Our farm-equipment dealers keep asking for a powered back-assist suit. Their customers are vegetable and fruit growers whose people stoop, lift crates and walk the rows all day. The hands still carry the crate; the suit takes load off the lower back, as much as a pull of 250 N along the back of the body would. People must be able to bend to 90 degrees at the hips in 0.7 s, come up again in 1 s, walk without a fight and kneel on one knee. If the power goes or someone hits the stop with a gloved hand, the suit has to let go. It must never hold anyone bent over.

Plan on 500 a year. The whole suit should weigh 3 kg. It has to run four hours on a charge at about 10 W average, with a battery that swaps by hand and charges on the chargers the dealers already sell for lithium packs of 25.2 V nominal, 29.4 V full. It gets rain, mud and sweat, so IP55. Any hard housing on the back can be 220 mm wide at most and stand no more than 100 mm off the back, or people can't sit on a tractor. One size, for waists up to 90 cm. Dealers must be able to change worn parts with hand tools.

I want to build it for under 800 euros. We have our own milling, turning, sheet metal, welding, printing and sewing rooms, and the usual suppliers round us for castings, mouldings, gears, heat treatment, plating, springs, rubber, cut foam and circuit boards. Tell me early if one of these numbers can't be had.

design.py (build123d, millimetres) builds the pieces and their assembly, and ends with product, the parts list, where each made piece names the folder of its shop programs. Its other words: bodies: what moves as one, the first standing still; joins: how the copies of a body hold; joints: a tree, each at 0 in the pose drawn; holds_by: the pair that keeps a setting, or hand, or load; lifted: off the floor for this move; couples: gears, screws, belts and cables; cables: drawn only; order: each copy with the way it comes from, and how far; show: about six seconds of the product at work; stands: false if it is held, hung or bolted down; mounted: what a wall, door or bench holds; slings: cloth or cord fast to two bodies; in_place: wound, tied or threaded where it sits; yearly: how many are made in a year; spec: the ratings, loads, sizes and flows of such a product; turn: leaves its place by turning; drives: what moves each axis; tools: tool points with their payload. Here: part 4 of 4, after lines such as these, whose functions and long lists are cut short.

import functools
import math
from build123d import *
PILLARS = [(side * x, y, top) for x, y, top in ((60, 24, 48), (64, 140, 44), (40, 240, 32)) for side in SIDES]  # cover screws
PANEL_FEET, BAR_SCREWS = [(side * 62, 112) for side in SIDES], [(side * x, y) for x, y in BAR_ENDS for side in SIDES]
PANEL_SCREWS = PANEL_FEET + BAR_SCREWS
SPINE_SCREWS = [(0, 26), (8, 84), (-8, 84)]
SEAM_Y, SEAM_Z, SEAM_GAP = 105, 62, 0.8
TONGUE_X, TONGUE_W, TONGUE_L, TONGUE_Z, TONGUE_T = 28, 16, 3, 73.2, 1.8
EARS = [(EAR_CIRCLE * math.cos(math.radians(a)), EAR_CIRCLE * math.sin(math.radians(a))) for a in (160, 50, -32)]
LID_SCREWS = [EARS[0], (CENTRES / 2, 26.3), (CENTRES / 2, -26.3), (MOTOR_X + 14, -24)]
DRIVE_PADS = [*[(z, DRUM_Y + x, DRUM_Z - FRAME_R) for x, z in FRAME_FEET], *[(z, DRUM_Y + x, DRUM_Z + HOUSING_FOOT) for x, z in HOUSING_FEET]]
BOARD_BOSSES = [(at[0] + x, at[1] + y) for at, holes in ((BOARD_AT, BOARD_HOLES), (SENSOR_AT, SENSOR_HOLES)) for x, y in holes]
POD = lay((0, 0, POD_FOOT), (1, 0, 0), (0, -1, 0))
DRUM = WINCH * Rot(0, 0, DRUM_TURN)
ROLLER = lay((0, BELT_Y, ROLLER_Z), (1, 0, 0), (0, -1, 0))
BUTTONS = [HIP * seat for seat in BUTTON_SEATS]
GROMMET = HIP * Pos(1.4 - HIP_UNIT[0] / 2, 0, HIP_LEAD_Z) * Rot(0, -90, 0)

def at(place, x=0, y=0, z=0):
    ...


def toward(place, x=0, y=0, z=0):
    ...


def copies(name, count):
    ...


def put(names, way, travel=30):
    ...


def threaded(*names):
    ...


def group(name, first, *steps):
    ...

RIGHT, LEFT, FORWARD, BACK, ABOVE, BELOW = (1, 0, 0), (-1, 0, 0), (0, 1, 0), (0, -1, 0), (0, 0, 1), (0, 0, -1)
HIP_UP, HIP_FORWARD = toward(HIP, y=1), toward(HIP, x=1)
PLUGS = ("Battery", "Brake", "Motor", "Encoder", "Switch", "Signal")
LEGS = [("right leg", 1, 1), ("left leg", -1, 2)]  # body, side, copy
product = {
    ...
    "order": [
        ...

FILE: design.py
        group(
            "winch", "Gear frame-1",
            put(["Drum bearing inner-1", "Drum bearing outer-1"], RIGHT), put("Shaft seal-1", RIGHT), put(copies("Dowel", 2), LEFT),
            put("@drum", RIGHT, 40), put("@housing", RIGHT, 50), put(copies("Housing screw", len(EARS)), RIGHT, 55), put("@counter", LEFT), put("Output gear-1", LEFT), put("Circlip-1", LEFT),
            put("@motor", RIGHT, 40), put(copies("Motor screw", 4), LEFT, 35), put("@wheel", LEFT), put("Circlip-2", LEFT), put("@gear lid", LEFT), put(copies("Gear lid screw", len(LID_SCREWS)), LEFT),
            {"put": ["Anchor pin-1"], "path": [toward(DRUM, y=9.5), [0, 0, -25]]}, {"put": ["First belt coil-1"], "in_place": "wound"}, put("Exit guide-1", BELOW),
        ),
        group("controller", "Controller board-1", *[put([f"{kind} socket-1", f"{kind} plug-1"], BACK) for kind in PLUGS]),
        group("sensor", "Sensor board-1", put(["Signal socket-2", "Signal plug-2"], BACK)),
        group("cover", "Cover-1", put(copies("Insert M3", len(PILLARS)), FORWARD, 60), put(["Terminal block-1", "Lid catch-1"], BACK, 50), put(copies("Well screw", 4), BACK, 50), put("Lid gasket-1", BACK), put("Exit lip-1", ABOVE, 12), put("Exit gasket-1", ABOVE, 10), put("Port-1", BELOW), put("Port nut-1", ABOVE, 15)),
        group("equaliser", "Ring-1", put("Roller-1", BELOW), put("Roller axle-1", BACK, 35)),
        group(
            "hip unit", "Hip case-1",
            put(["Mode switch-1", "Mode button-1"], toward(BUTTONS[1], z=1)), {"put": ["Mode switch nut-1"], "path": [toward(BUTTONS[1], z=-23), [-30, 0, 0]]},
            put(["Power switch-1", "Power button-1"], RIGHT), put("Power switch nut-1", LEFT, 35),
            put("Grommet-1", toward(GROMMET, z=1)), {"put": ["Lead tie-1"], "in_place": "tied"}, put("Hip gasket-1", LEFT), put("Hip clip-1", LEFT), put(copies("Hip screw", 4), LEFT),
        ),
        group("back", "Back panel-1", put(["Right shoulder anchor-1", "Left shoulder anchor-1", "Rib band-1"], FORWARD), put(copies("Bar washer", len(BAR_SCREWS)), FORWARD), put(copies("Anchor bar", 2), FORWARD), put("Back pad-1", FORWARD)),
        group("spine", "Spine plate-1", put("Spine facing-1", BACK), put(copies("Spine binding", 2), BACK), put(copies("Hip flap", 2), BACK), put("Waist belt-1", FORWARD), put("Sacrum pad-1", FORWARD), put("Seat strap-1", BELOW, 80)),
        *[
            group(leg, f"Knee cuff-{n}", *[{"put": [f"{name}-{k}"], "in_place": "wound"} for k in (2 * n - 1, 2 * n) for name in ("Cuff strap", "Hook tab")], put(f"Fork strap-{n}", BACK), put(f"Leg strap-{n}", BACK))
            for leg, _, n in LEGS
        ],
        {"put": ["Base-1"]},
        put(copies("Insert M4", len(PANEL_SCREWS + SPINE_SCREWS)), FORWARD),
        put("@winch", BACK, 70),
        put(copies("Winch washer", len(DRIVE_PADS)), FORWARD),
        put(copies("Winch screw", len(DRIVE_PADS)), FORWARD),
        put("@controller", BACK, 60),
        put("@sensor", BACK, 60),
        put(copies("Board screw", len(BOARD_BOSSES)), BACK, 60),
        put("Sealing cord-1", BACK, 80),
        put("@cover", BACK, 90),
        put(copies("Cover washer", len(PILLARS)), FORWARD, 60),
        put(copies("Cover screw", len(PILLARS)), FORWARD, 60),
        put("@spine", FORWARD),
        put("@back", FORWARD),
        put(copies("Harness screw", len(PANEL_FEET + SPINE_SCREWS)), FORWARD),
        put(copies("Bar screw", len(BAR_SCREWS)), FORWARD),
        put("@equaliser", BACK),
        *threaded("First belt-1"),
        put("Ring pin-1", RIGHT, 45),
        put("Circlip-3", LEFT),
        *threaded("Second belt-1", "Link-1"),
        put("Crosspiece-1", BACK, 50),
        put(copies("Crosspiece screw", 4), FORWARD),
        *[step for leg, _, n in LEGS for step in (put([f"Leg buckle socket-{n}", f"Leg buckle plug-{n}"], BACK), put(f"@{leg}", BACK), put(f"Adjuster-{n + 2}", BACK), *threaded(f"Side strap-{n}"))],
        *[
            step
            for hand, n, way in (("Right", 1, RIGHT), ("Left", 2, LEFT))
            for step in (
                put(f"{hand} shoulder pad-1", way, 80), put(f"Adjuster-{n}", way), *threaded(f"Front strap-{n}", f"Hip strap-{n}"),
                put(f"Wing liner-{n}", FORWARD), put(f"Chest wing-{n}", FORWARD), put(f"Adjuster-{n + 4}", BELOW), *threaded(f"Rib strap-{n}"),
            )
        ],
        put(["Buckle socket-1", "Buckle plug-1"], FORWARD),
        put(["Waist buckle socket-1", "Waist buckle plug-1"], FORWARD),
        *threaded(*copies("Chest strap", 2), *copies("Waist strap", 2)),
        put("@hip unit", HIP_UP, 70),
        put("Lead plug-1", BELOW),
        put("Battery-1", BACK, 50),
        {"put": ["Battery lid-1"], "turn": {"at": at(POD, 0, SEAM_Y, TONGUE_Z + 5), "axis": RIGHT, "angle": 10}, "path": [[0, -0.9, 5], [0, -40, 0]]},
    ],
    "show": [
        {"move": {"drum": -240}, "seconds": 1},
        {"move": {"drum": 360}, "seconds": 1.8},
        {"move": {"drum": 180}, "seconds": 0.7},
        {"move": {"equaliser": 300}, "seconds": 0.7},
        {"move": {"equaliser": -300}, "seconds": 1.1},
        {"move": {"equaliser": 0, "drum": 0}, "seconds": 0.9},
    ],
    "spec": {
        "grams": 3000, "volts": 25.2, "watts": 10, "ip": 55, "run_hours": 4,
        "loads": [{"on": "Ring-1", "newtons": 250, "way": BELOW, "at": at(ROLLER)}, {"joint": "drum", "newton_metres": 5}],
    },
}
